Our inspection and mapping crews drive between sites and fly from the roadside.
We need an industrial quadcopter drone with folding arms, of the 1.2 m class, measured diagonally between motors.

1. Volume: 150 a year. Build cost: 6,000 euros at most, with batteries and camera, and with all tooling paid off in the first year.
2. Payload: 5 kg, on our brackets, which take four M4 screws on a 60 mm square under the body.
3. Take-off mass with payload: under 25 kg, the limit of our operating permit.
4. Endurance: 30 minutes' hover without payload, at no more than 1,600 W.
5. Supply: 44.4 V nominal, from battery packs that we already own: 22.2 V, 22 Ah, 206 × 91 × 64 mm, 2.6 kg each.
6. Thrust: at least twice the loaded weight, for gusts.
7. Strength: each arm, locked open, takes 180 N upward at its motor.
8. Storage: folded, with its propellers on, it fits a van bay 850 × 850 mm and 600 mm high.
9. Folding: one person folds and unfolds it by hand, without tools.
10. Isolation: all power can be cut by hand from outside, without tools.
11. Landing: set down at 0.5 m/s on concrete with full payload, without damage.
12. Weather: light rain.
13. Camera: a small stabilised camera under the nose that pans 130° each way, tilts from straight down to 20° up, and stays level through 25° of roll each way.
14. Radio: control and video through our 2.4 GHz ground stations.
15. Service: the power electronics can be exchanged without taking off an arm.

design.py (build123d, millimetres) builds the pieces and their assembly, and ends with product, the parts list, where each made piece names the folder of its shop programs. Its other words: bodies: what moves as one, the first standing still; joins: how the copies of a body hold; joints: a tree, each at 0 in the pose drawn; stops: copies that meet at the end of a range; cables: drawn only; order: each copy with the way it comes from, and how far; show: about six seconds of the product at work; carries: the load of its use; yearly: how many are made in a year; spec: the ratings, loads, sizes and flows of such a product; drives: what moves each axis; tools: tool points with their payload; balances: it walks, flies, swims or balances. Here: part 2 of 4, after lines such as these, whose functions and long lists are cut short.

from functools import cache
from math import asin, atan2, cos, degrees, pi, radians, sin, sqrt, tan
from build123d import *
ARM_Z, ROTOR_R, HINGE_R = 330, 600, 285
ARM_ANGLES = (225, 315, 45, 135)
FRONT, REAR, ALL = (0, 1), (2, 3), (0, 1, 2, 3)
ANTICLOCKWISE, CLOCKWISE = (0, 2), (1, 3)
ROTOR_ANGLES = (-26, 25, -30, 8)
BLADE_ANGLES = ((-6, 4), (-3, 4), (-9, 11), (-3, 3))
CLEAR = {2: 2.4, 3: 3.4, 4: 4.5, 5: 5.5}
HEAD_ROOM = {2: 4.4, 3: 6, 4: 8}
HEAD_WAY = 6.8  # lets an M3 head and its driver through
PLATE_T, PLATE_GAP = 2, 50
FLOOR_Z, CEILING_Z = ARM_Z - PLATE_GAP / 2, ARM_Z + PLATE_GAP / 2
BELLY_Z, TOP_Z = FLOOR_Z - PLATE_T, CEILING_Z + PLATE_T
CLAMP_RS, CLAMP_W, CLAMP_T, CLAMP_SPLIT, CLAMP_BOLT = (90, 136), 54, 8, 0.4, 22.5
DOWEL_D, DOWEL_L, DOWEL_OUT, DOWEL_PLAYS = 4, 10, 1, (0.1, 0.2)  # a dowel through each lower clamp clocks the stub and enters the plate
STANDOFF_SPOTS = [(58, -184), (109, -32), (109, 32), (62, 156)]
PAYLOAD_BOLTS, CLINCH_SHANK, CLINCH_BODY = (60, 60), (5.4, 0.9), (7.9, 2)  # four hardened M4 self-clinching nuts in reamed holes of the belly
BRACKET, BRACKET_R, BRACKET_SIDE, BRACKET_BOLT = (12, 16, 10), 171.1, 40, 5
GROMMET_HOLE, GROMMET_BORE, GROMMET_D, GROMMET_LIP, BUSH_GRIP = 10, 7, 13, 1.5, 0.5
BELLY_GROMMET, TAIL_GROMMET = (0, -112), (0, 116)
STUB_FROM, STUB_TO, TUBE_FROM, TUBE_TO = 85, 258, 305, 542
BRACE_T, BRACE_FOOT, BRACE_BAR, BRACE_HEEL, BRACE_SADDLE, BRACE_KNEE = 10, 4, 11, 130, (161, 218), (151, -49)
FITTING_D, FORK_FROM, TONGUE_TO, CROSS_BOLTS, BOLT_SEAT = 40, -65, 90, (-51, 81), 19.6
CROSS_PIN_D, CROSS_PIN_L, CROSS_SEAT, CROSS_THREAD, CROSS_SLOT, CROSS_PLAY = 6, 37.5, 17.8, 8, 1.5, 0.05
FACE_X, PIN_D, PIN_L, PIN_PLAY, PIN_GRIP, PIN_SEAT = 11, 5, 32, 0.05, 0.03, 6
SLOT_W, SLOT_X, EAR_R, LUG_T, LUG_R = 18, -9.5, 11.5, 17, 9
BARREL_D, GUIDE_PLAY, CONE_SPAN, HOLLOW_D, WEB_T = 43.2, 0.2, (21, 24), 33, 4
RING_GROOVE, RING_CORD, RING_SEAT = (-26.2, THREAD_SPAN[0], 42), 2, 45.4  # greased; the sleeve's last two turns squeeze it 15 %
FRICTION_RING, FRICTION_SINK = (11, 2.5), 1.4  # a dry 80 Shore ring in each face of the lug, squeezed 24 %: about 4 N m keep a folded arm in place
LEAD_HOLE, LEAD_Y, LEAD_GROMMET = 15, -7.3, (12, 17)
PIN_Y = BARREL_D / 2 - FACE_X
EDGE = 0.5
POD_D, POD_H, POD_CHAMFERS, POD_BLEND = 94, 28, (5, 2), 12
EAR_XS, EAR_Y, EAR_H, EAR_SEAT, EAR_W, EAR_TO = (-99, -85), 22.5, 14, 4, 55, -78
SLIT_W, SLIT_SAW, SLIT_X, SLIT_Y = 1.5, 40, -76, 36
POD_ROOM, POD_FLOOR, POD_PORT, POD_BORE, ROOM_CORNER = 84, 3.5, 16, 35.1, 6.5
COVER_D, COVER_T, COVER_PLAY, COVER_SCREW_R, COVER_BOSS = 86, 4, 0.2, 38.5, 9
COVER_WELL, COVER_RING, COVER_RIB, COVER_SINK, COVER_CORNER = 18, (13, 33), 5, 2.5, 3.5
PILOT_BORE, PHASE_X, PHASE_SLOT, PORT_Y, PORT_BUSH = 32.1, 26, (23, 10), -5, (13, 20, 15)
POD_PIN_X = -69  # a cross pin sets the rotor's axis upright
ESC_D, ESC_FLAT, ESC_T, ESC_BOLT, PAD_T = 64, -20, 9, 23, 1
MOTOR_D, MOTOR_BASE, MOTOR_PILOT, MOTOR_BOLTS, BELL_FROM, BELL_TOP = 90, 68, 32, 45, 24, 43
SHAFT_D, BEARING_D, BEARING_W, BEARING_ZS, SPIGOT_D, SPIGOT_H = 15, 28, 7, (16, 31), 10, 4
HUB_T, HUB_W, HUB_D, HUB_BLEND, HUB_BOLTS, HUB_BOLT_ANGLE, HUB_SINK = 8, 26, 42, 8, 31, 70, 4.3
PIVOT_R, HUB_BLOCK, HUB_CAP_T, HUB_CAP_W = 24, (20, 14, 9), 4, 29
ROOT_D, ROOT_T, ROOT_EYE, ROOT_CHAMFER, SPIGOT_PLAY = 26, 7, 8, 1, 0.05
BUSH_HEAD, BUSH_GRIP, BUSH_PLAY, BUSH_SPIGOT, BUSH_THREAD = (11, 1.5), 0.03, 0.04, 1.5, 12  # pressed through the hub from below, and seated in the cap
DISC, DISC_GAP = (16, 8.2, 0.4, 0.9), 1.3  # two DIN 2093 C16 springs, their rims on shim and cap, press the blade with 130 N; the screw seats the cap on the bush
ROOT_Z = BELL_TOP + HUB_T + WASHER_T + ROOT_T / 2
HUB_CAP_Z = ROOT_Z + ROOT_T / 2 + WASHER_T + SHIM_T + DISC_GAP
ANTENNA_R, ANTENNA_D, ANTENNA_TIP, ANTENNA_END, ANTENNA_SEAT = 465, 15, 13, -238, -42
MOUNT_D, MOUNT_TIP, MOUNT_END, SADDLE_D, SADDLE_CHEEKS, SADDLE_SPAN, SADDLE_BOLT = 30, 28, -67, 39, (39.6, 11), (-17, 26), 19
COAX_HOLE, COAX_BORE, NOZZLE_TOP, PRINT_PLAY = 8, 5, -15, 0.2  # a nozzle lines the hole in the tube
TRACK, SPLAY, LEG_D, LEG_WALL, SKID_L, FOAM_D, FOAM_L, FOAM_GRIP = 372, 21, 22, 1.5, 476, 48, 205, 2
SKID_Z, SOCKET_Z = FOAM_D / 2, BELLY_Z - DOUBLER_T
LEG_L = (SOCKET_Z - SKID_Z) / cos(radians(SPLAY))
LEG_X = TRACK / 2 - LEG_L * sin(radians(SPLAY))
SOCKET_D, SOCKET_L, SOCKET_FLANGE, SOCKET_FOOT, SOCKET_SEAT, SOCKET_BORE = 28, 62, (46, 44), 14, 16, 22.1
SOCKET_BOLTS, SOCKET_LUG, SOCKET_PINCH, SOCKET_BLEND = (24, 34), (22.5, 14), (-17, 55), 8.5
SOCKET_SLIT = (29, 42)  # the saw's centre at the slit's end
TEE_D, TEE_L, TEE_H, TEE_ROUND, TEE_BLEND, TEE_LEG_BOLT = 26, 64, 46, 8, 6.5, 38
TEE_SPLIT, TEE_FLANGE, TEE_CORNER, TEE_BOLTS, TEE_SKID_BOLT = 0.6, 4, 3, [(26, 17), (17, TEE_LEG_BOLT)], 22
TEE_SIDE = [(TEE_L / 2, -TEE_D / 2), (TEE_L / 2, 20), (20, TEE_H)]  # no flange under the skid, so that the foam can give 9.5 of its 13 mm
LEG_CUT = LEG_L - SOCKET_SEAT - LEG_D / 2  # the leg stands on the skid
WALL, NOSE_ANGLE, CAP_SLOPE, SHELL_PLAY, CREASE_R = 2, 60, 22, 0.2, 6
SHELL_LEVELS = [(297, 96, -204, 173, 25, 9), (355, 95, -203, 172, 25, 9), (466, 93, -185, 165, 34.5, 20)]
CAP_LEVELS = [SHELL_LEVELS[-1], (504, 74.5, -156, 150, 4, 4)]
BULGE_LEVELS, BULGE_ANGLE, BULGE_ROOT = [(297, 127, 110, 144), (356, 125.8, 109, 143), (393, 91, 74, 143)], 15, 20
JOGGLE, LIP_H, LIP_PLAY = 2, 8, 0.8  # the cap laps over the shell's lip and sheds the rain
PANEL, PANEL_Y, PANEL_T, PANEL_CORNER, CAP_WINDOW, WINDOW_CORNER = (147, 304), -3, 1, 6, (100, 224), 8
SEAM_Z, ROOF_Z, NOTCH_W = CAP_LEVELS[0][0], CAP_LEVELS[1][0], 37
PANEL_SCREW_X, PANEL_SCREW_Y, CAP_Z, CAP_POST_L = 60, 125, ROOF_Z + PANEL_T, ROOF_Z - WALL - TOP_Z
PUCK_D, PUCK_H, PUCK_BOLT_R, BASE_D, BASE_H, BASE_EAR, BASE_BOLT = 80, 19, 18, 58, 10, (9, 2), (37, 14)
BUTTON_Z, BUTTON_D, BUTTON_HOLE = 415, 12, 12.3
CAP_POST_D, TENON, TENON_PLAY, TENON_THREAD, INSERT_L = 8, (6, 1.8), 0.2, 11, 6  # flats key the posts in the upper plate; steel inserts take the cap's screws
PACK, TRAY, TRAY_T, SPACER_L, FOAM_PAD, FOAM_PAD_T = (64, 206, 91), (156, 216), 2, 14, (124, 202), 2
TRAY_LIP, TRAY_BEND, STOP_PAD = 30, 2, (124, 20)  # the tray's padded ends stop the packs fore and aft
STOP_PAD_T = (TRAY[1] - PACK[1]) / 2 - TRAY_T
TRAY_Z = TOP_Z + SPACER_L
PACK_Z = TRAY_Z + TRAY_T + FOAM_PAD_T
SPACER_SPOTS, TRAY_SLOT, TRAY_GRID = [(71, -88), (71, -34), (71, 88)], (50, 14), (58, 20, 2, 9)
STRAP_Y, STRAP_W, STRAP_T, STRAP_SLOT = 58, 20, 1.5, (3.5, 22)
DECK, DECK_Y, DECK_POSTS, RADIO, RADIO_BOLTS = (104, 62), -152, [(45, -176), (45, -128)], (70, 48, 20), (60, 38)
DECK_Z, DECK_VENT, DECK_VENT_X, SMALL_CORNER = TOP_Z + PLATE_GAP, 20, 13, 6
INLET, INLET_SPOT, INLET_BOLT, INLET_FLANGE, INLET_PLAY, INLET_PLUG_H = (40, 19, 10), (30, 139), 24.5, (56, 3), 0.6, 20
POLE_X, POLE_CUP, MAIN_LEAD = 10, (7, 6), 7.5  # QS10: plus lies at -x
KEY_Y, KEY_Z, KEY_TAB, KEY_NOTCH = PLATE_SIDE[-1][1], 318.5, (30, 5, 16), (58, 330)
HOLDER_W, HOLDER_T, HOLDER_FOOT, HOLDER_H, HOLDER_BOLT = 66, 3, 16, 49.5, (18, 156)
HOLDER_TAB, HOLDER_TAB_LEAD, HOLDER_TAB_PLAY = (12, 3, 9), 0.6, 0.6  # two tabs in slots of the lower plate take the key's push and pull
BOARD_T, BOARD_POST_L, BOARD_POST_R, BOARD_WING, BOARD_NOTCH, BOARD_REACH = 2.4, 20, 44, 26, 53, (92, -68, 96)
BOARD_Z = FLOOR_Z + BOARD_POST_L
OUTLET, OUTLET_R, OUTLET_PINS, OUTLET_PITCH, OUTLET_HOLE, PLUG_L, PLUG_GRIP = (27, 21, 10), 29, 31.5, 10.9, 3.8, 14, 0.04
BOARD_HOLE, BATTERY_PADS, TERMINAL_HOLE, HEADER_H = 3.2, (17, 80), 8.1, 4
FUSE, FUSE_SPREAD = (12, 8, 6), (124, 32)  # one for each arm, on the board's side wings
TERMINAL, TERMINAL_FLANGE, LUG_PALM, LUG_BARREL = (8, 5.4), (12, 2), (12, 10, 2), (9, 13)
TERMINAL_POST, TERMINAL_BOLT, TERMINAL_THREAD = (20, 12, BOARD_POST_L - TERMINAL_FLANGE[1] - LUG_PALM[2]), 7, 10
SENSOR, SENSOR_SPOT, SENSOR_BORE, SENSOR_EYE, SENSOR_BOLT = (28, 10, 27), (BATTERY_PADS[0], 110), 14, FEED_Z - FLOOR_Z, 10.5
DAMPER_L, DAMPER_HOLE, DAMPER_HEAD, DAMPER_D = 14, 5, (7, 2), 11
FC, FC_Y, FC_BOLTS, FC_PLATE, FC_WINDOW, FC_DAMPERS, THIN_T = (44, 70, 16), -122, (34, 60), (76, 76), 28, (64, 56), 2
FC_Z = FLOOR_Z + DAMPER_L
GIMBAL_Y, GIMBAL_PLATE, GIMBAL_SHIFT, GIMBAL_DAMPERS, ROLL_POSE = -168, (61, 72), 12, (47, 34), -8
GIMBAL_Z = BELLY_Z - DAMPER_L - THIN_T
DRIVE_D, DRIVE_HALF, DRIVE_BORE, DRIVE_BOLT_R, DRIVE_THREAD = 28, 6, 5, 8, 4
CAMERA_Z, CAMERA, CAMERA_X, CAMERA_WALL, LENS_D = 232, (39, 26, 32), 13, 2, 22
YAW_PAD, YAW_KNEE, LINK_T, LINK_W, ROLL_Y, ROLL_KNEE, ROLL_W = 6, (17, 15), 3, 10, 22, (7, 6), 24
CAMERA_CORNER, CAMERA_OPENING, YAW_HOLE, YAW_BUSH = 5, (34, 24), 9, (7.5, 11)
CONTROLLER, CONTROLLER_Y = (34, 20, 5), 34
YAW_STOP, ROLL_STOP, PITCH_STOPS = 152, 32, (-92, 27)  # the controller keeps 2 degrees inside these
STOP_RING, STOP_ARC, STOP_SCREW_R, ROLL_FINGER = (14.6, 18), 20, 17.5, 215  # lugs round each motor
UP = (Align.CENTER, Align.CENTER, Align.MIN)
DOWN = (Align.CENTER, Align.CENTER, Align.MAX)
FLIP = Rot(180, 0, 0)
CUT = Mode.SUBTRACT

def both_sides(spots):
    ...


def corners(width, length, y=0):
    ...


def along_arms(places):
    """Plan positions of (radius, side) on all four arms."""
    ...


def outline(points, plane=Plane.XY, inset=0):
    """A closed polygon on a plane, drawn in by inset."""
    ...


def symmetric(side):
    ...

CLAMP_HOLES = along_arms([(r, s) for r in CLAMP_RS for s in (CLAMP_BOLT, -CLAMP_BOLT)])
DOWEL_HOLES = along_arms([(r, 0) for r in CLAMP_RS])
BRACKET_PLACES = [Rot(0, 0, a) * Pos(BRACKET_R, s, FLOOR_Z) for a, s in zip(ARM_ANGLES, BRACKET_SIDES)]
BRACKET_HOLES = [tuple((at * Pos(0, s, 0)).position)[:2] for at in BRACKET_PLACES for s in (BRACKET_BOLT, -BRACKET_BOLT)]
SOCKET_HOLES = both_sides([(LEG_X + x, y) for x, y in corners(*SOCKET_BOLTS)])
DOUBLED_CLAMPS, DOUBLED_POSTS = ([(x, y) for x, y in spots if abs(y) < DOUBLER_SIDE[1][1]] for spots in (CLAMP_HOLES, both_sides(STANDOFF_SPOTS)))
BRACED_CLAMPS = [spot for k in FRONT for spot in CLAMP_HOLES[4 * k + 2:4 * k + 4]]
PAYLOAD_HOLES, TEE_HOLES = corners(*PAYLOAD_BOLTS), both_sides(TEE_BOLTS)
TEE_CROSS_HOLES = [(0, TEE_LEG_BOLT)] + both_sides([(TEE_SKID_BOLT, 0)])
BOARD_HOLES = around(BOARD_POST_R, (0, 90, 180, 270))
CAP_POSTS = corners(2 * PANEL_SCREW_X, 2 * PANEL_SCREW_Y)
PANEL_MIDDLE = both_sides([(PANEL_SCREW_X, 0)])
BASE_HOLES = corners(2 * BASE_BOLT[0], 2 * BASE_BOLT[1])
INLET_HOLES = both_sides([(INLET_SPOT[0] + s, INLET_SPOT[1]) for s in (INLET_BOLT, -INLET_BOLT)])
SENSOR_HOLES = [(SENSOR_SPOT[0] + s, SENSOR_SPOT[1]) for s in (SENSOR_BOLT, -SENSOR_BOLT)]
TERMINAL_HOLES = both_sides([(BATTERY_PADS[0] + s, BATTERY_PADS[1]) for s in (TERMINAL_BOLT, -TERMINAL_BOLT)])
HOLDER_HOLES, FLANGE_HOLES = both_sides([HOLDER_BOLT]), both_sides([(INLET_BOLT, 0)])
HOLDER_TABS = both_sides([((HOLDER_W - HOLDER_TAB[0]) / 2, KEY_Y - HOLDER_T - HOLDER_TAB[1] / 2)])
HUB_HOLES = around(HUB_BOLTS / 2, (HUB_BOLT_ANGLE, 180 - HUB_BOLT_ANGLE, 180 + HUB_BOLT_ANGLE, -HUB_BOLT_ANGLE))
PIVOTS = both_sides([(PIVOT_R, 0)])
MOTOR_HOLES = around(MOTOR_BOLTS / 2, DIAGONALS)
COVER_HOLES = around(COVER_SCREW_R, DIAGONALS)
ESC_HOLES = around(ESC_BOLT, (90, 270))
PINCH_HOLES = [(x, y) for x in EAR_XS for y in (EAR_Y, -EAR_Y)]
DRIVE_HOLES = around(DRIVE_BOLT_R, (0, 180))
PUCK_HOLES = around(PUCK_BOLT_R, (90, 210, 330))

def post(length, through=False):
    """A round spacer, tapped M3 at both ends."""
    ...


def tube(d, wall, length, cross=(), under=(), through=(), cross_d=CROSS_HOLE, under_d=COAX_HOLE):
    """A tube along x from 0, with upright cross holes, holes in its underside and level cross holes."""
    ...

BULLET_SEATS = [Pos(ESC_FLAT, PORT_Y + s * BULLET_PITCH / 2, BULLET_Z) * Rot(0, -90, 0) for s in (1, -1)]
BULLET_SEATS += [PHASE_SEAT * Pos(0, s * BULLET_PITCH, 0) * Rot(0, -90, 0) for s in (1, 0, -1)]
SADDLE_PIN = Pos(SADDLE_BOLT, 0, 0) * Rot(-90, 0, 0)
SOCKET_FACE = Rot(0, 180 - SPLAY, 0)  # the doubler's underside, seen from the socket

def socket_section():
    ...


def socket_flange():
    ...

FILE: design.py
def make_leg_socket():
    """z runs down the leg from the doubler's underside; the pinch lug at -x faces inboard."""
    with BuildPart() as socket:
        extrude(Plane.XY.offset(SOCKET_FOOT) * socket_flange(), -2 * SOCKET_FOOT)
        split(bisect_by=Plane(SOCKET_FACE), keep=Keep.BOTTOM)
        extrude(Plane.XY.offset(SOCKET_FOOT) * socket_section(), SOCKET_L - SOCKET_FOOT, dir=(0, 0, 1))
        with Locations((0, 0, SOCKET_L)):
            Cylinder(SOCKET_BORE / 2, SOCKET_L - SOCKET_SEAT, align=DOWN, mode=CUT)
            Cone(SOCKET_BORE / 2, SOCKET_BORE / 2 + EDGE, EDGE, align=DOWN, mode=CUT)
        Hole(SOCKET_SEAT / 2)
        with BuildSketch(Plane.XZ):
            with Locations((-SOCKET_SLIT[0], SOCKET_SLIT[1] + SLIT_SAW / 2)):
                SlotOverall(2 * SLIT_SAW, SLIT_SAW, rotation=90)
        extrude(amount=SLIT_W / 2, both=True, mode=CUT)
        with Locations(Pos(SOCKET_PINCH[0], 0, SOCKET_PINCH[1]) * Rot(90, 0, 0)):
            Cylinder(CLEAR[4] / 2, SOCKET_D, align=UP, mode=CUT)
            Cylinder(4 / 2, SOCKET_D, align=DOWN, mode=CUT)
            with Locations((0, 0, SOCKET_LUG[1] / 2 - 1)):
                Cylinder(HEAD_ROOM[4] / 2, SOCKET_D, align=UP, mode=CUT)
        with Locations(SOCKET_FACE):
            with Locations(*corners(*SOCKET_BOLTS)):
                Cylinder(4 / 2, SOCKET_SEAT + 8, align=DOWN, mode=CUT)
    return socket.part


def make_leg():
    return tube(LEG_D, LEG_WALL, LEG_CUT, [LEG_L - SOCKET_SEAT - TEE_LEG_BOLT], cross_d=CLEAR[3])


def make_skid():
    return tube(LEG_D, LEG_WALL, SKID_L, through=[SKID_L / 2 + s * TEE_SKID_BOLT for s in (1, -1)], cross_d=CLEAR[3])


def make_foam_sleeve():
    return tube(FOAM_D, (FOAM_D - LEG_D + FOAM_GRIP) / 2, FOAM_L)


def tee_outline():
    face = outline(symmetric(TEE_SIDE))
    return face.fillet_2d(TEE_CORNER, [v for v in face.vertices() if v.Y > 0])


def tee_back():
    """Plan of the raised back over both tubes."""
    with BuildSketch() as back:
        Rectangle(TEE_L, TEE_D)
        Rectangle(TEE_D, TEE_H, align=(Align.CENTER, Align.MIN))
        fillet([v for v in back.vertices() if abs(v.X) < TEE_D and v.Y < TEE_D], TEE_BLEND)
    return back.sketch


def make_tee():
    """One of two alike half shells that seven screws, three of them through the tubes, draw together. The skid runs along x, the leg along y."""
    with BuildPart() as tee:
        extrude(tee_back(), TEE_D / 2, dir=(0, 0, 1))
        fillet([e for e in tee.edges().group_by(Axis.Z)[-1] if abs(e.center().X) < TEE_L / 2 - EDGE and e.center().Y < TEE_H - EDGE], TEE_ROUND)
        extrude(tee_outline(), TEE_FLANGE, dir=(0, 0, 1))
        split(bisect_by=Plane.XY.offset(TEE_SPLIT / 2), keep=Keep.TOP)
        Cylinder(LEG_D / 2, 2 * TEE_L, rotation=(0, 90, 0), mode=CUT)
        with Locations(Rot(-90, 0, 0)):
            Cylinder(LEG_D / 2, 2 * TEE_H, align=UP, mode=CUT)
        with Locations(*TEE_HOLES, *TEE_CROSS_HOLES):
            Hole(CLEAR[3] / 2)
    return tee.part


# ======== Canopy
def tower(level, inset=0, z=None):
    height, half, nose, tail, nose_corner, tail_corner = level
    side = [(half - nose_corner, nose), (half, nose + nose_corner * tan(radians(NOSE_ANGLE))), (half, tail - tail_corner), (half - tail_corner, tail)]
    face = outline(symmetric(side), inset=inset)
    return Plane.XY.offset(height if z is None else z) * face.fillet_2d(CREASE_R - inset, face.vertices())


def bulge(level, inset=0, drop=0):
    height, half, x, y = level
    front = [(x - BULGE_ROOT, -y - BULGE_ROOT), (x, -y), (half, -y + (half - x) / tan(radians(BULGE_ANGLE)))]
    return outline(symmetric(front + [(a, -b) for a, b in reversed(front)]), Plane.XY.offset(height - drop), inset)


def between(levels, z):
    """The level at the height z, on the slope through two levels."""
    low, high = levels
    return tuple(a + (b - a) * (z - low[0]) / (high[0] - low[0]) for a, b in zip(low, high))


def under_cap(z, depth):
    """The section at the height z that lies depth under the cap's sloping facets."""
    return tower(between(CAP_LEVELS, z + depth * sin(radians(CAP_SLOPE))), depth * cos(radians(CAP_SLOPE)), z)


TAIL_Y = between(SHELL_LEVELS[1:], BUTTON_Z)[3]
BUTTON = Pos(0, TAIL_Y, BUTTON_Z) * Rot(degrees(atan2(SHELL_LEVELS[1][3] - TAIL_Y, BUTTON_Z - SHELL_LEVELS[1][0])) - 90, 0, 0)
SHELL_SCREWS = [at * Pos(BRACKET[0] / 2 + WALL + SHELL_PLAY, 0, BRACKET[2] / 2) * Rot(0, 90, 0) for at in BRACKET_PLACES]


def shell_form(depth=0, run_on=0):
    """The shell as a solid: its outside, or its inside at a depth, carried on past both ends by run_on."""
    foot, sunk, lip = SHELL_LEVELS[0][0] - run_on, 0.6 * depth, WALL + LIP_PLAY + depth
    with BuildPart() as form:
        loft([tower(between(SHELL_LEVELS[:2], foot), depth), tower(SHELL_LEVELS[1], depth), tower(between(SHELL_LEVELS[1:], SEAM_Z - JOGGLE - sunk), depth),
              under_cap(SEAM_Z - sunk, lip), under_cap(SEAM_Z + LIP_H + run_on, lip)], ruled=True)
        loft([bulge(between(BULGE_LEVELS[:2], foot), depth), *[bulge(level, depth, sunk) for level in BULGE_LEVELS[1:]]], ruled=True)
    return form.part


def make_shell():
    """One vacuum-formed skin; its upright walls have 1 degree of draft"""
    with BuildPart() as shell:
        add(shell_form())
        add(shell_form(WALL, 1), mode=CUT)
        for angle in ARM_ANGLES:
            with BuildSketch(Plane(Rot(0, 0, angle) * Pos(CLAMP_RS[1], 0, ARM_Z - NOTCH_W) * Plane.YZ.location)):
                SlotCenterToCenter(2 * NOTCH_W, NOTCH_W, rotation=90)
            extrude(amount=HINGE_R - CLAMP_RS[1], mode=CUT)
        with Locations(*SHELL_SCREWS):
            Hole(CLEAR[3] / 2, 2 * WALL)
        with Locations(BUTTON):
            Hole(BUTTON_HOLE / 2, 2 * WALL)
        with Locations((0, KEY_Y, KEY_NOTCH[1])):
            Box(KEY_NOTCH[0], KEY_NOTCH[0], PLATE_GAP, align=DOWN, mode=CUT)
    return shell.part


def cap_room(run_on):
    with BuildPart() as room:
        loft([under_cap(SEAM_Z - run_on, WALL), under_cap(ROOF_Z - WALL, WALL)], ruled=True)
    return room.part


def cap_window():
    with BuildSketch() as window:
        RectangleRounded(*CAP_WINDOW, WINDOW_CORNER)
    return window.sketch


def make_cap():
    """The battery hatch, on four posts."""
    with BuildPart() as cap:
        loft([tower(level) for level in CAP_LEVELS], ruled=True)
        fillet(cap.edges().group_by(Axis.Z)[-1], WALL)
        add(cap_room(1), mode=CUT)
        extrude(Plane.XY.offset(ROOF_Z) * cap_window(), -WALL, mode=CUT)
        with Locations(*[(x, y, ROOF_Z) for x, y in CAP_POSTS + PANEL_MIDDLE]):
            Hole(CLEAR[3] / 2, WALL)
    return cap.part


def flat_piece(size, thickness, corner, holes=(), y=0):
    """A rounded rectangle of sheet with round holes: (spots, diameter)."""
    with BuildPart() as piece:
        with BuildSketch():
            with Locations((0, y)):
                RectangleRounded(*size, corner)
            for spots, d in holes:
                with Locations(*spots):
                    Circle(d / 2, mode=CUT)
        extrude(amount=thickness)
    return piece.part


def make_top_panel():
    """Also the ground plane of the GNSS antenna."""
    return flat_piece(PANEL, PANEL_T, PANEL_CORNER, [(CAP_POSTS + PANEL_MIDDLE + BASE_HOLES, CLEAR[3]), ([(0, 0)], GROMMET_HOLE), (PUCK_HOLES, HEAD_WAY)], PANEL_Y)


def make_puck_base():
    with BuildPart() as base:
        with BuildSketch():
            with Locations((0, BASE_BOLT[1]), (0, -BASE_BOLT[1])):
                SlotCenterToCenter(2 * BASE_BOLT[0], BASE_EAR[0])
        extrude(amount=BASE_EAR[1])
        Cylinder(BASE_D / 2, BASE_H, align=UP)
        Cylinder(BASE_D / 2 - WALL, BASE_H - WALL - EDGE, align=UP, mode=CUT)
        Hole(GROMMET_HOLE / 2)
        with Locations(*BASE_HOLES, *PUCK_HOLES):
            Hole(CLEAR[3] / 2)
    return base.part


def make_gnss_puck():
    with BuildPart() as puck:
        with BuildSketch(Plane.XZ):
            with BuildLine():
                Polyline((BASE_D / 2 + 1, 0), (0, 0), (0, PUCK_H))
                Spline((0, PUCK_H), (BASE_D / 2, PUCK_H - 2), (PUCK_D / 2, PUCK_H / 2), (BASE_D / 2 + 1, 0), tangents=((1, 0), (-1, -0.3)))
            make_face()
        revolve(axis=Axis.Z)
        with Locations(*PUCK_HOLES):
            Cylinder(3 / 2, 7, align=UP, mode=CUT)
    return puck.part


# ======== Battery and avionics
def tray_blank(length):
    with BuildPart() as tray:
        with BuildSketch():
            RectangleRounded(TRAY[0], length, SMALL_CORNER)
            with GridLocations(*TRAY_GRID):
                SlotOverall(*TRAY_SLOT, mode=CUT)
            with Locations(*corners(2 * PACK[0] + STRAP_T, 2 * STRAP_Y)):
                RectangleRounded(*STRAP_SLOT, 1, mode=CUT)
            with Locations(*both_sides(SPACER_SPOTS)):
                Circle(CLEAR[3] / 2, mode=CUT)
        extrude(amount=TRAY_T)
    return tray.part


TRAY_FLAT = TRAY[1] - 2 * (TRAY_BEND + TRAY_T)


def make_battery_tray():
    with BuildPart() as ends:
        with BuildSketch(Plane.YZ):
            with Locations((0, TRAY_LIP)):
                RectangleRounded(TRAY[1], 2 * TRAY_LIP, TRAY_BEND + TRAY_T)
                RectangleRounded(TRAY[1] - 2 * TRAY_T, 2 * (TRAY_LIP - TRAY_T), TRAY_BEND, mode=CUT)
                Rectangle(TRAY[1], TRAY_LIP, align=(Align.CENTER, Align.MIN), mode=CUT)
        extrude(amount=TRAY[0] / 2, both=True)
        fillet(ends.edges().filter_by(Axis.Y).group_by(Axis.Z)[-1], SMALL_CORNER)
        Box(TRAY[0], TRAY_FLAT, TRAY_LIP, mode=CUT)
    with BuildPart() as tray:
        add(tray_blank(TRAY[1] + TRAY_LIP))
        Box(TRAY[0], TRAY_FLAT, TRAY_LIP, mode=Mode.INTERSECT)
        add(ends.part)
    return tray.part


def make_battery_pad():
    return flat_piece(FOAM_PAD, FOAM_PAD_T, SMALL_CORNER)


def make_stop_pad():
    return flat_piece(STOP_PAD, STOP_PAD_T, SMALL_CORNER)


def make_battery_pack():
    with BuildPart() as pack:
        Box(*PACK, align=UP)
        fillet(pack.edges(), 3)
    return pack.part


def make_battery_strap():
    high = PACK_Z + PACK[2] - TRAY_Z
    with BuildPart() as strap:
        with BuildSketch(Plane.XZ):
            with Locations((0, high / 2)):
                RectangleRounded(2 * PACK[0] + 2 * STRAP_T, high + 2 * STRAP_T, STRAP_T + 1)
                RectangleRounded(2 * PACK[0], high, 1, mode=CUT)
        extrude(amount=STRAP_W / 2, both=True)
    return strap.part


def make_battery_socket():
    """QS10 panel socket; its flange lies on z = 0, its solder cups point down."""
    with BuildPart() as socket:
        with BuildSketch():
            RectangleRounded(INLET_FLANGE[0], INLET[1] + 2, 3)
            with Locations(*FLANGE_HOLES):
                Circle(CLEAR[3] / 2, mode=CUT)
        extrude(amount=INLET_FLANGE[1])
        with BuildSketch():
            RectangleRounded(*INLET[:2], 2)
        extrude(amount=-INLET[2])
        with Locations(*both_sides([(POLE_X, 0, -INLET[2])])):
            Cylinder(POLE_CUP[0] / 2, POLE_CUP[1], align=DOWN)
        extrude(keyed(INLET[0] - 4, INLET[1] - 4, Plane.XY.offset(INLET_FLANGE[1])), -12, mode=CUT)
    return socket.part


def keyed(width, depth, plane):
    """A plug's nose: two corners are cut off, so that it goes in one way only."""
    x, y, key = width / 2, depth / 2, depth / 4
    return outline([(-x, -y), (x - key, -y), (x, key - y), (x, y - key), (x - key, y), (-x, y)], plane)


def make_battery_plug():
    with BuildPart() as plug:
        with BuildSketch():
            RectangleRounded(*INLET[:2], 3)
        extrude(amount=INLET_PLUG_H)
        extrude(keyed(INLET[0] - 4, INLET[1] - 4 + PLUG_GRIP, Plane.XY), -11)
    return plug.part


KEY = Pos(0, KEY_Y, KEY_Z) * Rot(-90, 0, 0)


def make_power_key():
    """A plug with bridged poles, in the link between the packs. It goes in last, from outside and below the rear rotors; pulled, it cuts all power."""
    with BuildPart() as key:
        add(make_battery_plug())
        with BuildSketch(Plane.XZ):
            with Locations((0, INLET_PLUG_H)):
                RectangleRounded(KEY_TAB[0], 2 * KEY_TAB[2], SMALL_CORNER)
                RectangleRounded(KEY_TAB[0] - 8, 2 * KEY_TAB[2] - 8, 2, mode=CUT)
        extrude(amount=KEY_TAB[1] / 2, both=True)
    return key.part


def make_key_holder():
    """Hangs under the upper plate's tail, so that all three sockets are wired on the bench. Its tabs enter the lower plate as the frame is closed."""
    front, back, low = KEY_Y - HOLDER_FOOT, KEY_Y - HOLDER_T, CEILING_Z - HOLDER_H
    with BuildPart() as holder:
        extrude(outline([(KEY_Y, CEILING_Z), (front, CEILING_Z), (front, CEILING_Z - HOLDER_FOOT), (back - HOLDER_T, low), (KEY_Y, low)], Plane.YZ), HOLDER_W / 2, both=True)
        with Locations((0, back, CEILING_Z - HOLDER_T)):
            Box(HOLDER_W - 2 * HOLDER_T, HOLDER_FOOT, HOLDER_H, align=(Align.CENTER, Align.MAX, Align.MAX), mode=CUT)
        with Locations(*[(x, y, BELLY_Z) for x, y in HOLDER_TABS]):
            Box(*HOLDER_TAB, align=UP)
        chamfer(holder.edges().group_by(Axis.Z)[0], HOLDER_TAB_LEAD)
        with BuildSketch(Plane(KEY)):
            RectangleRounded(INLET[0] + INLET_PLAY, INLET[1] + INLET_PLAY, 2)
            with Locations(*FLANGE_HOLES):
                Circle(CLEAR[3] / 2)
        extrude(amount=-HOLDER_T, mode=CUT)
        with Locations(*[(x, y, CEILING_Z) for x, y in HOLDER_HOLES]):
            Hole(CLEAR[3] / 2, HOLDER_T)
    return holder.part


def make_terminal_post():
    with BuildPart() as block:
        Box(*TERMINAL_POST, align=UP)
        fillet(block.edges().filter_by(Axis.Z), 2)
        with Locations((0, 0, TERMINAL_POST[2])):
            Cylinder(5 / 2, TERMINAL_THREAD, align=DOWN, mode=CUT)
        with Locations(*both_sides([(TERMINAL_BOLT, 0)])):
            Cylinder(3 / 2, 8, align=UP, mode=CUT)
    return block.part


def make_cable_lug():
    """Its palm lies on z = 0, its barrel points along y."""
    wide, reach, thick = LUG_PALM
    with BuildPart() as lug:
        Cylinder(wide / 2, thick, align=UP)
        Box(LUG_BARREL[0] + 1, reach + thick, thick, align=(Align.CENTER, Align.MIN, Align.MIN))
        with Locations(Pos(0, reach, thick - LUG_BARREL[0] / 2 - 0.1) * Rot(-90, 0, 0)):
            Cylinder(LUG_BARREL[0] / 2, LUG_BARREL[1], align=UP)
        Hole(CLEAR[5] / 2)
    return lug.part


def make_board_terminal():
    """Soldered through the board. The screw presses it on the lug, metal on metal."""
    with BuildPart() as bush:
        for d, high in (TERMINAL, TERMINAL_FLANGE):
            Cylinder(d / 2, high, align=UP)
        Hole(CLEAR[5] / 2)
    return bush.part


def make_arm_socket():
    """XT90 (2 + 2) board socket; its mouth looks along x."""
    with BuildPart() as socket:
        Box(*OUTLET, align=(Align.MIN, Align.CENTER, Align.MIN))
        extrude(keyed(OUTLET[1] - 2, OUTLET[2] - 2, Plane.YZ.offset(OUTLET[0]).shift_origin((OUTLET[0], 0, OUTLET[2] / 2))), -11, mode=CUT)
    return socket.part


def make_arm_plug():
    with BuildPart() as plug:
        Box(PLUG_L, *OUTLET[1:], align=(Align.MIN, Align.CENTER, Align.CENTER))
        extrude(keyed(OUTLET[1] - 2, OUTLET[2] - 2 + PLUG_GRIP, Plane.YZ), -10)
    return plug.part


def make_arm_fuse():
    """Soldered onto the board, in the plus line of one arm."""
    with BuildPart() as fuse:
        Box(*FUSE, align=UP)
        fillet(fuse.edges().filter_by(Axis.Z), 1)
    return fuse.part


def board_outline():
    side, nose, tail = BOARD_REACH
    return symmetric([(BOARD_WING, nose), (BOARD_WING, -BOARD_NOTCH), (BOARD_NOTCH, -BOARD_WING), (side, -BOARD_WING), (side, BOARD_WING),
                      (BOARD_NOTCH, BOARD_WING), (BOARD_WING, BOARD_NOTCH), (BOARD_WING, tail)])


def make_power_board():
    with BuildPart() as board:
        extrude(outline(board_outline()), BOARD_T)
        for spots, d in ((BOARD_HOLES, BOARD_HOLE), (both_sides([BATTERY_PADS]), TERMINAL_HOLE), (along_arms([(OUTLET_PINS, s * OUTLET_PITCH / 2) for s in (1, -1)]), OUTLET_HOLE)):
            with Locations(*spots):
                Hole(d / 2)
    return board.part


def make_board_post():
    return post(BOARD_POST_L)


def make_current_sensor():
    with BuildPart() as sensor:
        Box(*SENSOR, align=UP)
        fillet(sensor.edges().filter_by(Axis.Y).group_by(Axis.Z)[-1], 6)
        with Locations(Pos(0, 0, SENSOR_EYE) * Rot(90, 0, 0)):
            Hole(SENSOR_BORE / 2)
        with Locations(*both_sides([(SENSOR_BOLT, 0)])):
            Cylinder(3 / 2, 8, align=UP, mode=CUT)
    return sensor.part


def make_deck():
    return flat_piece(DECK, THIN_T, SMALL_CORNER, [([(x, y - DECK_Y) for x, y in both_sides(DECK_POSTS)] + corners(*RADIO_BOLTS), CLEAR[3]), (both_sides([(DECK_VENT_X, 0)]), DECK_VENT)])


def make_radio():
    with BuildPart() as radio:
        Box(*RADIO, align=UP)
        fillet(radio.edges().filter_by(Axis.Z), 3)
        with Locations((0, 0, RADIO[2])):
            with GridLocations(6, 0, 10, 1):
                Box(3, RADIO[1], 3, align=DOWN, mode=CUT)
        with Locations(*corners(*RADIO_BOLTS)):
            Cylinder(3 / 2, 8, align=UP, mode=CUT)
    return radio.part


def make_controller_plate():
    return flat_piece(FC_PLATE, THIN_T, SMALL_CORNER, [(corners(*FC_DAMPERS), DAMPER_HOLE), (corners(*FC_BOLTS), CLEAR[3]), ([(0, 0)], FC_WINDOW)])


def make_flight_controller():
    with BuildPart() as case:
        Box(*FC, align=UP)
        fillet(case.edges().filter_by(Axis.Z), 4)
        with Locations((0, 0, FC[2])):
            with GridLocations(FC_BOLTS[0], 13, 2, 4):  # plug sockets
                Box(4, 10, 4, align=DOWN, mode=CUT)
        with Locations(*corners(*FC_BOLTS)):
            Cylinder(3 / 2, 8, align=UP, mode=CUT)
    return case.part


def make_damper():
    """Silicone ball between a frame plate (below z = 0) and a thin plate."""
    neck, head, high = DAMPER_HOLE / 2, DAMPER_HEAD[0] / 2, DAMPER_L + THIN_T
    half = [(1.5, -PLATE_T - DAMPER_HEAD[1]), (neck, -PLATE_T - DAMPER_HEAD[1]), (head, -PLATE_T), (neck, -PLATE_T), (neck, 0), (head + EDGE, 0), (DAMPER_D / 2, 4),
            (DAMPER_D / 2, DAMPER_L - 4), (head + EDGE, DAMPER_L), (neck, DAMPER_L), (neck, high), (head, high), (neck, high + DAMPER_HEAD[1]), (1.5, high + DAMPER_HEAD[1])]
    with BuildPart() as damper:
        revolve(outline(half, Plane.XZ), Axis.Z)
    return damper.part


def grommet(sheet, hole=GROMMET_HOLE, inside=GROMMET_BORE, outside=GROMMET_D):
    bore, neck, lip = inside / 2, hole / 2, outside / 2
    half = [(bore, -GROMMET_LIP), (lip - 1, -GROMMET_LIP), (lip, 0), (neck, 0), (neck, sheet), (lip, sheet), (lip - 1, sheet + GROMMET_LIP), (bore, sheet + GROMMET_LIP)]
    with BuildPart() as piece:
        revolve(outline(half, Plane.XZ), Axis.Z)
    return piece.part


def make_plate_grommet():
    return grommet(PLATE_T)


def make_panel_grommet():
    return grommet(PANEL_T)


def make_hinge_grommet():
    return grommet(WEB_T, LEAD_HOLE, *LEAD_GROMMET)


def lead_bush(hole, bore, flange, length):
    """Lines a hole in metal; its flange lies on z = 0."""
    with BuildPart() as bush:
        Cylinder(flange / 2, 1, align=UP)
        Cylinder((hole + BUSH_GRIP) / 2, length, align=DOWN)
        Hole(bore / 2)
    return bush.part


def make_port_bush():
    return lead_bush(POD_PORT, *PORT_BUSH)


def make_yaw_bush():
    return lead_bush(YAW_HOLE, *YAW_BUSH, THIN_T)


# ======== Gimbal
def make_gimbal_plate():
    return flat_piece(GIMBAL_PLATE, THIN_T, SMALL_CORNER, [(corners(*GIMBAL_DAMPERS), DAMPER_HOLE), (DRIVE_HOLES, CLEAR[2]), ([(0, 0)], YAW_HOLE),
                                                           ([(0, -STOP_SCREW_R)], CLEAR[3])], GIMBAL_SHIFT)


def make_gimbal_controller():
    with BuildPart() as case:
        Box(*CONTROLLER, align=UP)
        fillet(case.edges().filter_by(Axis.Z), 2)
    return case.part


def make_gimbal_stator():
    """The fixed half of a gimbal motor; it stands on z = 0."""
    with BuildPart() as stator:
        Cylinder(DRIVE_D / 2, DRIVE_HALF - 0.3, align=UP)
        Cylinder(5, 2 * DRIVE_HALF - 2, align=UP)
        Hole(DRIVE_BORE / 2)
        with Locations(*DRIVE_HOLES):
            Cylinder(2 / 2, DRIVE_THREAD + 1, align=UP, mode=CUT)
    return stator.part


def make_gimbal_rotor():
    with BuildPart() as rotor:
        with Locations((0, 0, DRIVE_HALF)):
            Cylinder(DRIVE_D / 2, DRIVE_HALF, align=UP)
        Cylinder(5.05, 2 * DRIVE_HALF - 2, align=UP, mode=CUT)
        Hole(DRIVE_BORE / 2)
        with Locations(*[(x, y, 2 * DRIVE_HALF) for x, y in DRIVE_HOLES]):
            Cylinder(2 / 2, DRIVE_THREAD + 1, align=DOWN, mode=CUT)
    return rotor.part


# Motor seats, from the point where the gimbal's axes cross; each looks from stator to rotor
DRIVE_L = 2 * DRIVE_HALF
YAW_SEAT = Pos(0, 0, GIMBAL_Z - CAMERA_Z) * FLIP
ROLL_SEAT = Pos(0, ROLL_Y + LINK_T + DRIVE_L, 0) * Rot(90, 0, 0)
PITCH_SEAT = Pos(CAMERA_X + DRIVE_L, 0, 0) * Rot(0, -90, 0)


def motor_pad(thickness):
    """The round pad that a gimbal motor is screwed to, from z = 0 upward."""
    with BuildPart() as pad:
        Cylinder(DRIVE_D / 2, thickness, align=UP)
    return pad.part


def motor_holes(thickness):
    """Its lead hole, and screw holes that are sunk to leave LINK_T."""
    with BuildPart() as holes:
        Cylinder(DRIVE_BORE / 2, thickness, align=UP)
        with Locations(*DRIVE_HOLES):
            Cylinder(CLEAR[2] / 2, thickness, align=UP)
            if thickness > LINK_T:
                with Locations((0, 0, LINK_T)):
                    Cylinder(HEAD_ROOM[2] / 2, thickness - LINK_T, align=UP)
    return holes.part


def stop_lug(seat, angle, low, high, radii=STOP_RING, arc=STOP_ARC):
    """A piece of a ring round a motor, centred on an angle."""
    section = outline([(radii[0], low), (radii[1], low), (radii[1], high), (radii[0], high)], Plane.XZ)
    with BuildPart() as lug:
        revolve(section, Axis.Z, arc)
    return lug.part.moved(seat * Rot(0, 0, angle - arc / 2))


ROOTED = (DRIVE_D / 2 - 1, STOP_RING[1])


def make_yaw_arm():
    """One finger meets the stop screw's head under the plate, the other lies between the roll arm's lugs."""
    head = degrees(asin(HEADS["ISO4762", 3][0] / 2 / STOP_SCREW_R))
    top, back = GIMBAL_Z - CAMERA_Z - DRIVE_L, ROLL_SEAT.position.Y
    (outer, inner), under = YAW_KNEE, top - YAW_PAD
    side = [(0, top), (back + YAW_PAD - outer, top), (back + YAW_PAD, top - outer), (back + YAW_PAD, 0), (back, 0), (back, under - inner), (back - inner, under), (0, under)]
    with BuildPart() as arm:
        extrude(outline(side, Plane.YZ), LINK_W / 2, both=True)
        for at in (YAW_SEAT * Pos(0, 0, DRIVE_L), ROLL_SEAT * FLIP):
            add(motor_pad(YAW_PAD).moved(at))
            add(motor_holes(YAW_PAD).moved(at), mode=CUT)
        add(stop_lug(YAW_SEAT, -90, EDGE, DRIVE_L + LINK_T, arc=2 * (180 - YAW_STOP - head)))
        add(stop_lug(ROLL_SEAT, ROLL_FINGER, -YAW_PAD, 0, ROOTED))
        add(stop_lug(ROLL_SEAT, ROLL_FINGER, 0, DRIVE_L + LINK_T))
    return arm.part

def make_roll_arm():
    side, back, (outer, inner) = PITCH_SEAT.position.X, ROLL_Y + LINK_T, ROLL_KNEE
    plan = [(0, back), (side + LINK_T - outer, back), (side + LINK_T, back - outer), (side + LINK_T, 0), (side, 0), (side, ROLL_Y - inner), (side - inner, ROLL_Y), (0, ROLL_Y)]
    with BuildPart() as arm:
        extrude(outline(plan), ROLL_W / 2, both=True)
        for at in (ROLL_SEAT * Pos(0, 0, DRIVE_L), PITCH_SEAT * FLIP):
            add(motor_pad(LINK_T).moved(at))
            add(motor_holes(LINK_T).moved(at), mode=CUT)
        for turn in (1, -1):
            add(stop_lug(ROLL_SEAT, ROLL_FINGER + turn * (ROLL_STOP + STOP_ARC), DRIVE_L, DRIVE_L + LINK_T, ROOTED))
        add(stop_lug(PITCH_SEAT, 90, DRIVE_L - LINK_T - 1, DRIVE_L - EDGE, (STOP_RING[0], ROLL_Y + 1)))
    return arm.part


CAMERA_MID = CAMERA_X - CAMERA[0] / 2


def make_camera_housing():
    with BuildPart() as housing:
        with Locations((CAMERA_MID, 0, 0)):
            Box(*CAMERA)
        fillet(housing.edges().filter_by(Axis.X), CAMERA_CORNER)
        for angle in (90 - PITCH_STOPS[0] + STOP_ARC, 90 - PITCH_STOPS[1] - STOP_ARC):
            add(stop_lug(PITCH_SEAT, angle, DRIVE_L - LINK_T, DRIVE_L + CAMERA_WALL))
        with Locations((CAMERA_MID - EDGE, -CAMERA[1] / 2, 0)):
            Box(CAMERA_OPENING[0], CAMERA[1] - 2 * CAMERA_WALL, CAMERA_OPENING[1], align=(Align.CENTER, Align.MIN, Align.CENTER), mode=CUT)
        add(motor_holes(LINK_T).moved(PITCH_SEAT * Pos(0, 0, DRIVE_L)), mode=CUT)
        with Locations(PITCH_SEAT * Pos(0, 0, DRIVE_L + LINK_T)):  # ways for the driver
            with Locations(*DRIVE_HOLES):
                Cylinder(HEAD_ROOM[2] / 2, CAMERA[0], align=UP, mode=CUT)
    return housing.part


def make_camera():
    """Sensor board and inertial unit behind a front plate, with the lens standing out in front of it."""
    with BuildPart() as camera:
        with Locations((CAMERA_MID - EDGE, -CAMERA[1] / 2, 0)):
            Box(CAMERA_OPENING[0] - PRINT_PLAY, 4, CAMERA_OPENING[1] - PRINT_PLAY, align=(Align.CENTER, Align.MIN, Align.CENTER))
        with Locations((CAMERA_MID - 4, -CAMERA[1] / 2, 0)):
            Box(24, CAMERA[1] - 2 * CAMERA_WALL, 22, align=(Align.CENTER, Align.MIN, Align.CENTER))
            with Locations(Rot(90, 0, 0)):
                Cylinder(LENS_D / 2, 7, align=UP)
                with Locations((0, 0, 7)):
                    Cone(LENS_D / 2 - 5, LENS_D / 2 - 2, 2, align=DOWN, mode=CUT)
    return camera.part


# ======== Standard parts
def screw(size, length, head_d, head_h, key, shape="cap"):
    r = size / 2
    head = {"cap": [(r, 0), (head_d / 2, 0), (head_d / 2, 0.9 * head_h), (0.45 * head_d, head_h), (0, head_h)],
            "button": [(r, 0), (head_d / 2, 0), (head_d / 2, 0.15 * head_h), (0.4 * head_d, 0.6 * head_h), (0.25 * head_d, head_h), (0, head_h)],
            "sunk": [(r, r - head_d / 2), (head_d / 2, 0), (0, 0)]}[shape]
    with BuildPart() as piece:
        revolve(outline([(0, -length), (0.77 * r, -length), (r, 0.24 * r - length), *head], Plane.XZ), Axis.Z)
        with BuildSketch(Plane.XY.offset(head[-1][1])):
            RegularPolygon(key / 2, 6, major_radius=False)
        extrude(amount=-0.55 * head_h, mode=CUT)
    return piece.part


def nut(size, flats, height):
    with BuildPart() as piece:
        with BuildSketch():
            RegularPolygon(flats / 2, 6, major_radius=False)
        extrude(amount=0.62 * height)
        Cylinder(0.47 * flats, height, align=UP)
        Hole(size / 2)
    return piece.part


def make_disc_spring():
    """At its free height; its outer rim lies on z = 0."""
    outer, bore, thick, high = DISC
    with BuildPart() as spring:
        revolve(outline([(outer / 2, 0), (outer / 2, thick), (bore / 2, high), (bore / 2, high - thick)], Plane.XZ), Axis.Z)
    return spring.part


def make_payload_nut():
    with BuildPart() as piece:
        Cylinder(CLINCH_BODY[0] / 2, CLINCH_BODY[1], align=UP)
        Cylinder(CLINCH_SHANK[0] / 2, CLINCH_SHANK[1], align=DOWN)
        Hole(4 / 2)
    return piece.part


def dowel(d, length):
    with BuildPart() as pin:
        Cylinder(d / 2, length, align=UP)
        chamfer(pin.edges().filter_by(GeomType.CIRCLE), d / 10)
    return pin.part


def o_ring(bore, cord):
    with BuildPart() as seal:
        Torus((bore + cord) / 2, cord / 2)
    return seal.part


def make_button_nut():
    with BuildPart() as piece:
        with BuildSketch():
            RegularPolygon(18 / 2, 6, major_radius=False)
            Circle(BUTTON_D / 2, mode=CUT)
        extrude(amount=6)
    return piece.part


def make_button():
    """Sealed push button for a 12 mm hole."""
    with BuildPart() as button:
        revolve(outline([(0, -14), (BUTTON_D / 2, -14), (BUTTON_D / 2, 0), (7.5, 0), (7.5, 1), (6.5, 2), (4.5, 2), (4.5, 3.5), (0, 4)], Plane.XZ), Axis.Z)
        with Locations((2.5, 0, -14), (-2.5, 0, -14)):
            Box(0.6, 2.8, 5, align=DOWN)
    return button.part


HEADS = {("ISO4762", 2): (3.8, 2, 1.5), ("ISO4762", 3): (5.5, 3, 2.5), ("ISO4762", 4): (7, 4, 3), ("ISO4762", 5): (8.5, 5, 4), ("ISO7380", 3): (5.7, 1.65, 2, "button"),
         ("ISO7380", 4): (7.6, 2.2, 2.5, "button"), ("ISO10642", 3): (6.7, 1.86, 2, "sunk"), ("ISO10642", 4): (8.96, 2.48, 2.5, "sunk")}
SCREWS = {"Clamp bolt": ("ISO4762", 4, 35), "Long clamp bolt": ("ISO4762", 4, 40), "Cross bolt": ("ISO7380", 4, 8), "Socket screw": ("ISO7380", 4, 12),
          "Leg pinch screw": ("ISO4762", 4, 12), "Motor screw": ("ISO4762", 4, 10), "Pod pinch screw": ("ISO4762", 3, 10), "Cover screw": ("ISO10642", 3, 10),
          "Controller screw": ("ISO7380", 3, 8), "Hub screw": ("ISO4762", 3, 8), "Blade screw": ("ISO10642", 4, 12), "Tee screw": ("ISO4762", 3, 12),
          "Frame screw": ("ISO7380", 3, 8), "Doubler screw": ("ISO7380", 3, 10), "Board screw": ("ISO7380", 3, 10), "Shell screw": ("ISO7380", 3, 8),
          "Cap screw": ("ISO7380", 3, 10), "Panel screw": ("ISO7380", 3, 8), "Flange screw": ("ISO4762", 3, 10), "Gimbal screw": ("ISO4762", 2, 6),
          "Plate screw": ("ISO7380", 4, 10), "Pod cross bolt": ("ISO7380", 4, 8), "Tee cross screw": ("ISO7380", 3, 30), "Terminal screw": ("ISO4762", 5, 16)}
DARK_SCREWS = ("Pod pinch screw", "Pod cross bolt", "Cover screw", "Hub screw", "Gimbal screw", "Leg pinch screw", "Clamp bolt", "Long clamp bolt")


def make_screw(name):
    standard, size, length = SCREWS[name]
    return screw(size, length, *HEADS[standard, size])


# ======== Where every copy stands
ARM = [Rot(0, 0, a) * Pos(0, 0, ARM_Z) for a in ARM_ANGLES]
HINGE = [at * Pos(HINGE_R, 0, 0) for at in ARM]
HANG = [FLIP if k in FRONT else Location() for k in ALL]
POD = [ARM[k] * Pos(ROTOR_R, 0, 0) * HANG[k] for k in ALL]
SPIN = [Pos(POD[k].position) * Rot(0, 0, ROTOR_ANGLES[k]) for k in ALL]
ROTOR = [SPIN[k] * HANG[k] for k in ALL]
BLADE = [[SPIN[k] * Rot(0, 0, 180 * j) * Pos(PIVOT_R, 0, -ROOT_Z if k in FRONT else ROOT_Z) * Rot(0, 0, BLADE_ANGLES[k][j]) for j in (0, 1)] for k in ALL]
MOUNT = [ARM[k] * Pos(ANTENNA_R, 0, 0) for k in REAR]
SIDES = [Location(), Rot(0, 0, 180)]
SOCKET = [at * Pos(LEG_X, 0, SOCKET_Z) * Rot(0, 180 - SPLAY, 0) * Rot(0, 0, 180) for at in SIDES]
TEE = [at * Pos(TRACK / 2, 0, SKID_Z) * Rot(0, -SPLAY, 0) for at in SIDES]
YAW = Pos(0, GIMBAL_Y, CAMERA_Z)
ROLL = YAW * Rot(0, ROLL_POSE, 0)
DRIVES = [YAW * YAW_SEAT, YAW * ROLL_SEAT, ROLL * PITCH_SEAT]
DRIVEN = [YAW * YAW_SEAT, ROLL * ROLL_SEAT, ROLL * PITCH_SEAT]
COVER, ESC = Pos(0, 0, -POD_H / 2) * FLIP, Pos(0, 0, COVER_T + PAD_T - POD_H / 2)
OUTLETS = [Rot(0, 0, a) * Pos(OUTLET_R, 0, BOARD_Z + BOARD_T) for a in ARM_ANGLES]
ALONG_Y = Rot(0, 0, 90)


def each(frames, *places):
    return [frame * place for frame in frames for place in places]


def above(spots, z):
    return [Pos(x, y, z) for x, y in spots]


def below(spots, z):
    return [Pos(x, y, z) * FLIP for x, y in spots]


FRAME_SCREWS = {
    "standoffs low": below([spot for spot in both_sides(STANDOFF_SPOTS) if spot not in DOUBLED_POSTS], BELLY_Z), "brackets": below(BRACKET_HOLES, BELLY_Z),
    "posts low": below(BOARD_HOLES + TERMINAL_HOLES, BELLY_Z), "sensor": below(SENSOR_HOLES, BELLY_Z), "controller": below(corners(*FC_BOLTS, FC_Y), FC_Z),
    "standoffs high": above(both_sides(STANDOFF_SPOTS), TOP_Z), "upper posts": below(both_sides(SPACER_SPOTS + DECK_POSTS), CEILING_Z),
    "tray": above(both_sides(SPACER_SPOTS), TRAY_Z + TRAY_T), "radio": below(corners(*RADIO_BOLTS, DECK_Y), DECK_Z), "deck": above(both_sides(DECK_POSTS), DECK_Z + THIN_T),
    "puck": below(PUCK_HOLES, CAP_Z + BASE_H - WALL - EDGE)}
TEE_HALF = Plane.YZ.location
STOP_SCREW, POST_WASHER = [(0, GIMBAL_Y - STOP_SCREW_R)], (9, 4.3, 0.8)
FLANGE_SCREWS = {"puck base": above(BASE_HOLES, CAP_Z + BASE_EAR[1]), "sockets": above(INLET_HOLES, TOP_Z + INLET_FLANGE[1]) + above(HOLDER_HOLES, TOP_Z),
                 "key": each([KEY], *above(FLANGE_HOLES, INLET_FLANGE[1])), "yaw stop": below(STOP_SCREW, GIMBAL_Z)}
LOCK_NUTS = {"tees": each(TEE, *[TEE_HALF * at for at in below(TEE_HOLES, -TEE_FLANGE) + below(TEE_CROSS_HOLES, -TEE_D / 2)]), "puck base": below(BASE_HOLES, CAP_Z - PANEL_T),
             "sockets": below(INLET_HOLES, CEILING_Z) + below(HOLDER_HOLES, CEILING_Z - HOLDER_T), "panel": below(PANEL_MIDDLE, ROOF_Z - WALL),
             "key": each([KEY], *below(FLANGE_HOLES, -HOLDER_T)), "yaw stop": above(STOP_SCREW, GIMBAL_Z + THIN_T)}
PLATE_SCREWS = {"clamps": above(CLAMP_HOLES, TOP_Z), "posts": below(CAP_POSTS, CEILING_Z - POST_WASHER[2])}
PLAIN_CLAMPS = [spot for spot in CLAMP_HOLES if spot not in DOUBLED_CLAMPS + BRACED_CLAMPS]
CROSSINGS = each(HINGE, *[Pos(x, 0, 0) for x in CROSS_BOLTS]) + each(MOUNT, SADDLE_PIN) + each(POD, Pos(POD_PIN_X, 0, 0))
AT = {
    "Lower plate": [Pos(0, 0, BELLY_Z)], "Upper plate": [Pos(0, 0, CEILING_Z)], "Leg doubler": each(SIDES, Pos(0, 0, SOCKET_Z)), "Payload nut": above(PAYLOAD_HOLES, FLOOR_Z),
    "Root clamp": each(ARM, *[Pos(r, 0, 0) * Plane.YZ.location for r in CLAMP_RS]), "Clamp cap": each(ARM, *[Pos(r, 0, 0) * FLIP * Plane.YZ.location for r in CLAMP_RS]),
    "Clamp dowel": above(DOWEL_HOLES, FLOOR_Z - DOWEL_OUT), "Post insert": above(CAP_POSTS, TOP_Z + CAP_POST_L - INSERT_L), "Post washer": below(CAP_POSTS, CEILING_Z),
    "Standoff": above(both_sides(STANDOFF_SPOTS), FLOOR_Z) + above(both_sides(DECK_POSTS), TOP_Z),
    "Cap post": above(CAP_POSTS, TOP_Z), "Tray spacer": above(both_sides(SPACER_SPOTS), TOP_Z), "Shell bracket": BRACKET_PLACES,
    "Arm stub": each(ARM, Pos(STUB_FROM, 0, 0)), "Front arm tube": each(ARM[:2], Pos(TUBE_FROM, 0, 0)), "Rear arm tube": each(ARM[2:], Pos(TUBE_FROM, 0, 0)),
    "Hinge fork": HINGE, "Hinge tongue": HINGE, "Lock sleeve": HINGE, "Arm brace": ARM[:2], "Brace spacer": below(BRACED_CLAMPS, BELLY_Z),
    "Hinge pin": each(HINGE, Pos(0, PIN_Y, -PIN_L / 2)), "Hinge grommet": each(HINGE, *[Pos(x, LEAD_Y, 0) * Rot(0, 90, 0) for x in (SLOT_X - WEB_T, FACE_X)]),
    "Friction ring": each(HINGE, *[Pos(0, PIN_Y, s * (SLOT_W + LUG_T - 2 * FRICTION_SINK) / 4) for s in (1, -1)]),
    "O-ring": each(HINGE, Pos((RING_GROOVE[0] + RING_GROOVE[1]) / 2, 0, 0) * Rot(0, 90, 0)), "Cross pin": each(CROSSINGS, Pos(0, 0, CROSS_SEAT - CROSS_PIN_L)),
    "Cross bolt": each(CROSSINGS[:8], Pos(0, 0, BOLT_SEAT)) + each(CROSSINGS[8:10], Pos(0, 0, SADDLE_CHEEKS[0] / 2)), "Pod cross bolt": each(CROSSINGS[10:], Pos(0, 0, BOLT_SEAT)),
    "Motor pod": POD, "Pod cover": each(POD, COVER), "Thermal pad": each(POD, Pos(0, 0, COVER_T - POD_H / 2)),
    "Speed controller": each(POD, ESC), "Bullet plug": each(POD, *each([ESC], *BULLET_SEATS)),
    "Pod pinch screw": each(POD, *below(PINCH_HOLES, -EAR_SEAT)), "Cover screw": each(POD, *below(COVER_HOLES, -POD_H / 2)),
    "Controller screw": each(POD, *below(ESC_HOLES, COVER_SINK - POD_H / 2)), "Motor screw": each(POD, *below(MOTOR_HOLES, POD_H / 2 - POD_FLOOR)),
    "Motor base": POD, "Motor stator": POD, "Motor winding": POD, "Motor bell": ROTOR, "Motor magnets": ROTOR, "Motor shaft": ROTOR,
    "Motor bearing outer ring": each(POD, *[Pos(0, 0, z) for z in BEARING_ZS]), "Motor bearing inner ring": each(ROTOR, *[Pos(0, 0, z) for z in BEARING_ZS]),
    "Hub": each(ROTOR, Pos(0, 0, BELL_TOP)), "Hub cap": each(ROTOR, Pos(0, 0, HUB_CAP_Z)), "Hub screw": each(ROTOR, *above(HUB_HOLES, BELL_TOP + HUB_T - HUB_SINK)),
    "Blade bush": each(ROTOR, *above(PIVOTS, BELL_TOP)), "Blade washer": each(ROTOR, *above(PIVOTS, BELL_TOP + HUB_T), *above(PIVOTS, ROOT_Z + ROOT_T / 2)),
    "Blade shim": each(ROTOR, *below(PIVOTS, HUB_CAP_Z - DISC_GAP)), "Disc spring": each(ROTOR, *above(PIVOTS, HUB_CAP_Z - DISC_GAP), *below(PIVOTS, HUB_CAP_Z)),
    "Blade screw": each(ROTOR, *above(PIVOTS, HUB_CAP_Z + HUB_CAP_T)),
    "Blade anticlockwise": [at for k in ANTICLOCKWISE for at in BLADE[k]], "Blade clockwise": [at for k in CLOCKWISE for at in BLADE[k]],
    "Antenna mount": MOUNT, "Antenna": MOUNT,
    "Leg socket": SOCKET, "Leg": each(SOCKET, Pos(0, 0, SOCKET_SEAT) * Rot(0, -90, 0)), "Tee": each(TEE, *each(SIDES, TEE_HALF)), "Skid": each(TEE, Pos(0, -SKID_L / 2, 0) * ALONG_Y),
    "Front foam sleeve": [Pos(x, -SKID_L / 2, SKID_Z) * ALONG_Y for x in (TRACK / 2, -TRACK / 2)],
    "Rear foam sleeve": [Pos(x, SKID_L / 2 - FOAM_L, SKID_Z) * ALONG_Y for x in (TRACK / 2, -TRACK / 2)],
    "Socket screw": above(SOCKET_HOLES, FLOOR_Z), "Leg pinch screw": each(SOCKET, Pos(SOCKET_PINCH[0], 1 - SOCKET_LUG[1] / 2, SOCKET_PINCH[1]) * Rot(90, 0, 0)),
    "Tee screw": each(TEE, *[TEE_HALF * at for at in above(TEE_HOLES, TEE_FLANGE)]), "Tee cross screw": each(TEE, *[TEE_HALF * at for at in above(TEE_CROSS_HOLES, TEE_D / 2)]),
    "Clamp bolt": below(PLAIN_CLAMPS, BELLY_Z), "Long clamp bolt": below(DOUBLED_CLAMPS, SOCKET_Z) + below(BRACED_CLAMPS, BELLY_Z - BRACE_FOOT),
    "Plate screw": [at for places in PLATE_SCREWS.values() for at in places],
    "Lock nut": [at for places in LOCK_NUTS.values() for at in places],
    "Doubler screw": below(DOUBLED_POSTS, SOCKET_Z), "Board screw": above(BOARD_HOLES, BOARD_Z + BOARD_T),
    "Flange screw": [at for places in FLANGE_SCREWS.values() for at in places],
    "Frame screw": [at for places in FRAME_SCREWS.values() for at in places],
    "Shell": [Location()], "Cap": [Location()], "Top panel": [Pos(0, 0, CAP_Z - PANEL_T)],
    "Shell screw": SHELL_SCREWS, "Cap screw": above(CAP_POSTS, CAP_Z), "Panel screw": above(PANEL_MIDDLE, CAP_Z),
    "Puck base": [Pos(0, 0, CAP_Z)], "GNSS puck": [Pos(0, 0, CAP_Z + BASE_H)], "Arming button": [BUTTON], "Button nut": [BUTTON * Pos(0, 0, -WALL) * FLIP],
    "Battery tray": [Pos(0, 0, TRAY_Z)], "Battery pad": [Pos(0, 0, TRAY_Z + TRAY_T)], "Battery pack": above(both_sides([(PACK[0] / 2, 0)]), PACK_Z),
    "Battery strap": [Pos(0, y, TRAY_Z) for y in (-STRAP_Y, STRAP_Y)], "Battery socket": above(both_sides([INLET_SPOT]), TOP_Z) + [KEY],
    "Battery plug": above(both_sides([INLET_SPOT]), TOP_Z + INLET_FLANGE[1]), "Power key": [KEY * Pos(0, 0, INLET_FLANGE[1])], "Key holder": [Location()],
    "Stop pad": each(SIDES, Pos(0, TRAY[1] / 2 - TRAY_T, TRAY_Z + TRAY_LIP - STOP_PAD[1] / 2) * Rot(90, 0, 0)),
    "Terminal post": above(both_sides([BATTERY_PADS]), FLOOR_Z), "Cable lug": above(both_sides([BATTERY_PADS]), FLOOR_Z + TERMINAL_POST[2]),
    "Board terminal": above(both_sides([BATTERY_PADS]), BOARD_Z - TERMINAL_FLANGE[1]), "Terminal screw": above(both_sides([BATTERY_PADS]), BOARD_Z - TERMINAL_FLANGE[1] + TERMINAL[1]),
    "Power board": [Pos(0, 0, BOARD_Z)], "Board post": above(BOARD_HOLES, FLOOR_Z), "Arm socket": OUTLETS, "Arm fuse": above(corners(*FUSE_SPREAD), BOARD_Z + BOARD_T), "Arm plug": each(OUTLETS, Pos(OUTLET[0], 0, OUTLET[2] / 2)),
    "Current sensor": [Pos(*SENSOR_SPOT, FLOOR_Z)], "Deck": [Pos(0, DECK_Y, DECK_Z)], "Radio": [Pos(0, DECK_Y, DECK_Z + THIN_T)],
    "Controller plate": [Pos(0, FC_Y, FC_Z)], "Flight controller": [Pos(0, FC_Y, FC_Z + THIN_T)],
    "Damper": above(corners(*FC_DAMPERS, FC_Y), FLOOR_Z) + below(corners(*GIMBAL_DAMPERS, GIMBAL_Y), BELLY_Z),
    "Port bush": each(POD, Pos(TUBE_TO - ROTOR_R, PORT_Y, 0) * Rot(0, -90, 0)), "Yaw bush": [Pos(0, GIMBAL_Y, GIMBAL_Z + THIN_T)],
    "Plate grommet": [Pos(*BELLY_GROMMET, BELLY_Z), Pos(*TAIL_GROMMET, CEILING_Z)], "Panel grommet": [Pos(0, 0, CAP_Z - PANEL_T)],
    "Gimbal plate": [Pos(0, GIMBAL_Y, GIMBAL_Z)], "Gimbal controller": [Pos(0, GIMBAL_Y + CONTROLLER_Y, GIMBAL_Z + THIN_T)],
    "Gimbal stator": DRIVES, "Gimbal rotor": DRIVEN, "Yaw arm": [YAW], "Roll arm": [ROLL], "Camera housing": [ROLL], "Camera": [ROLL],
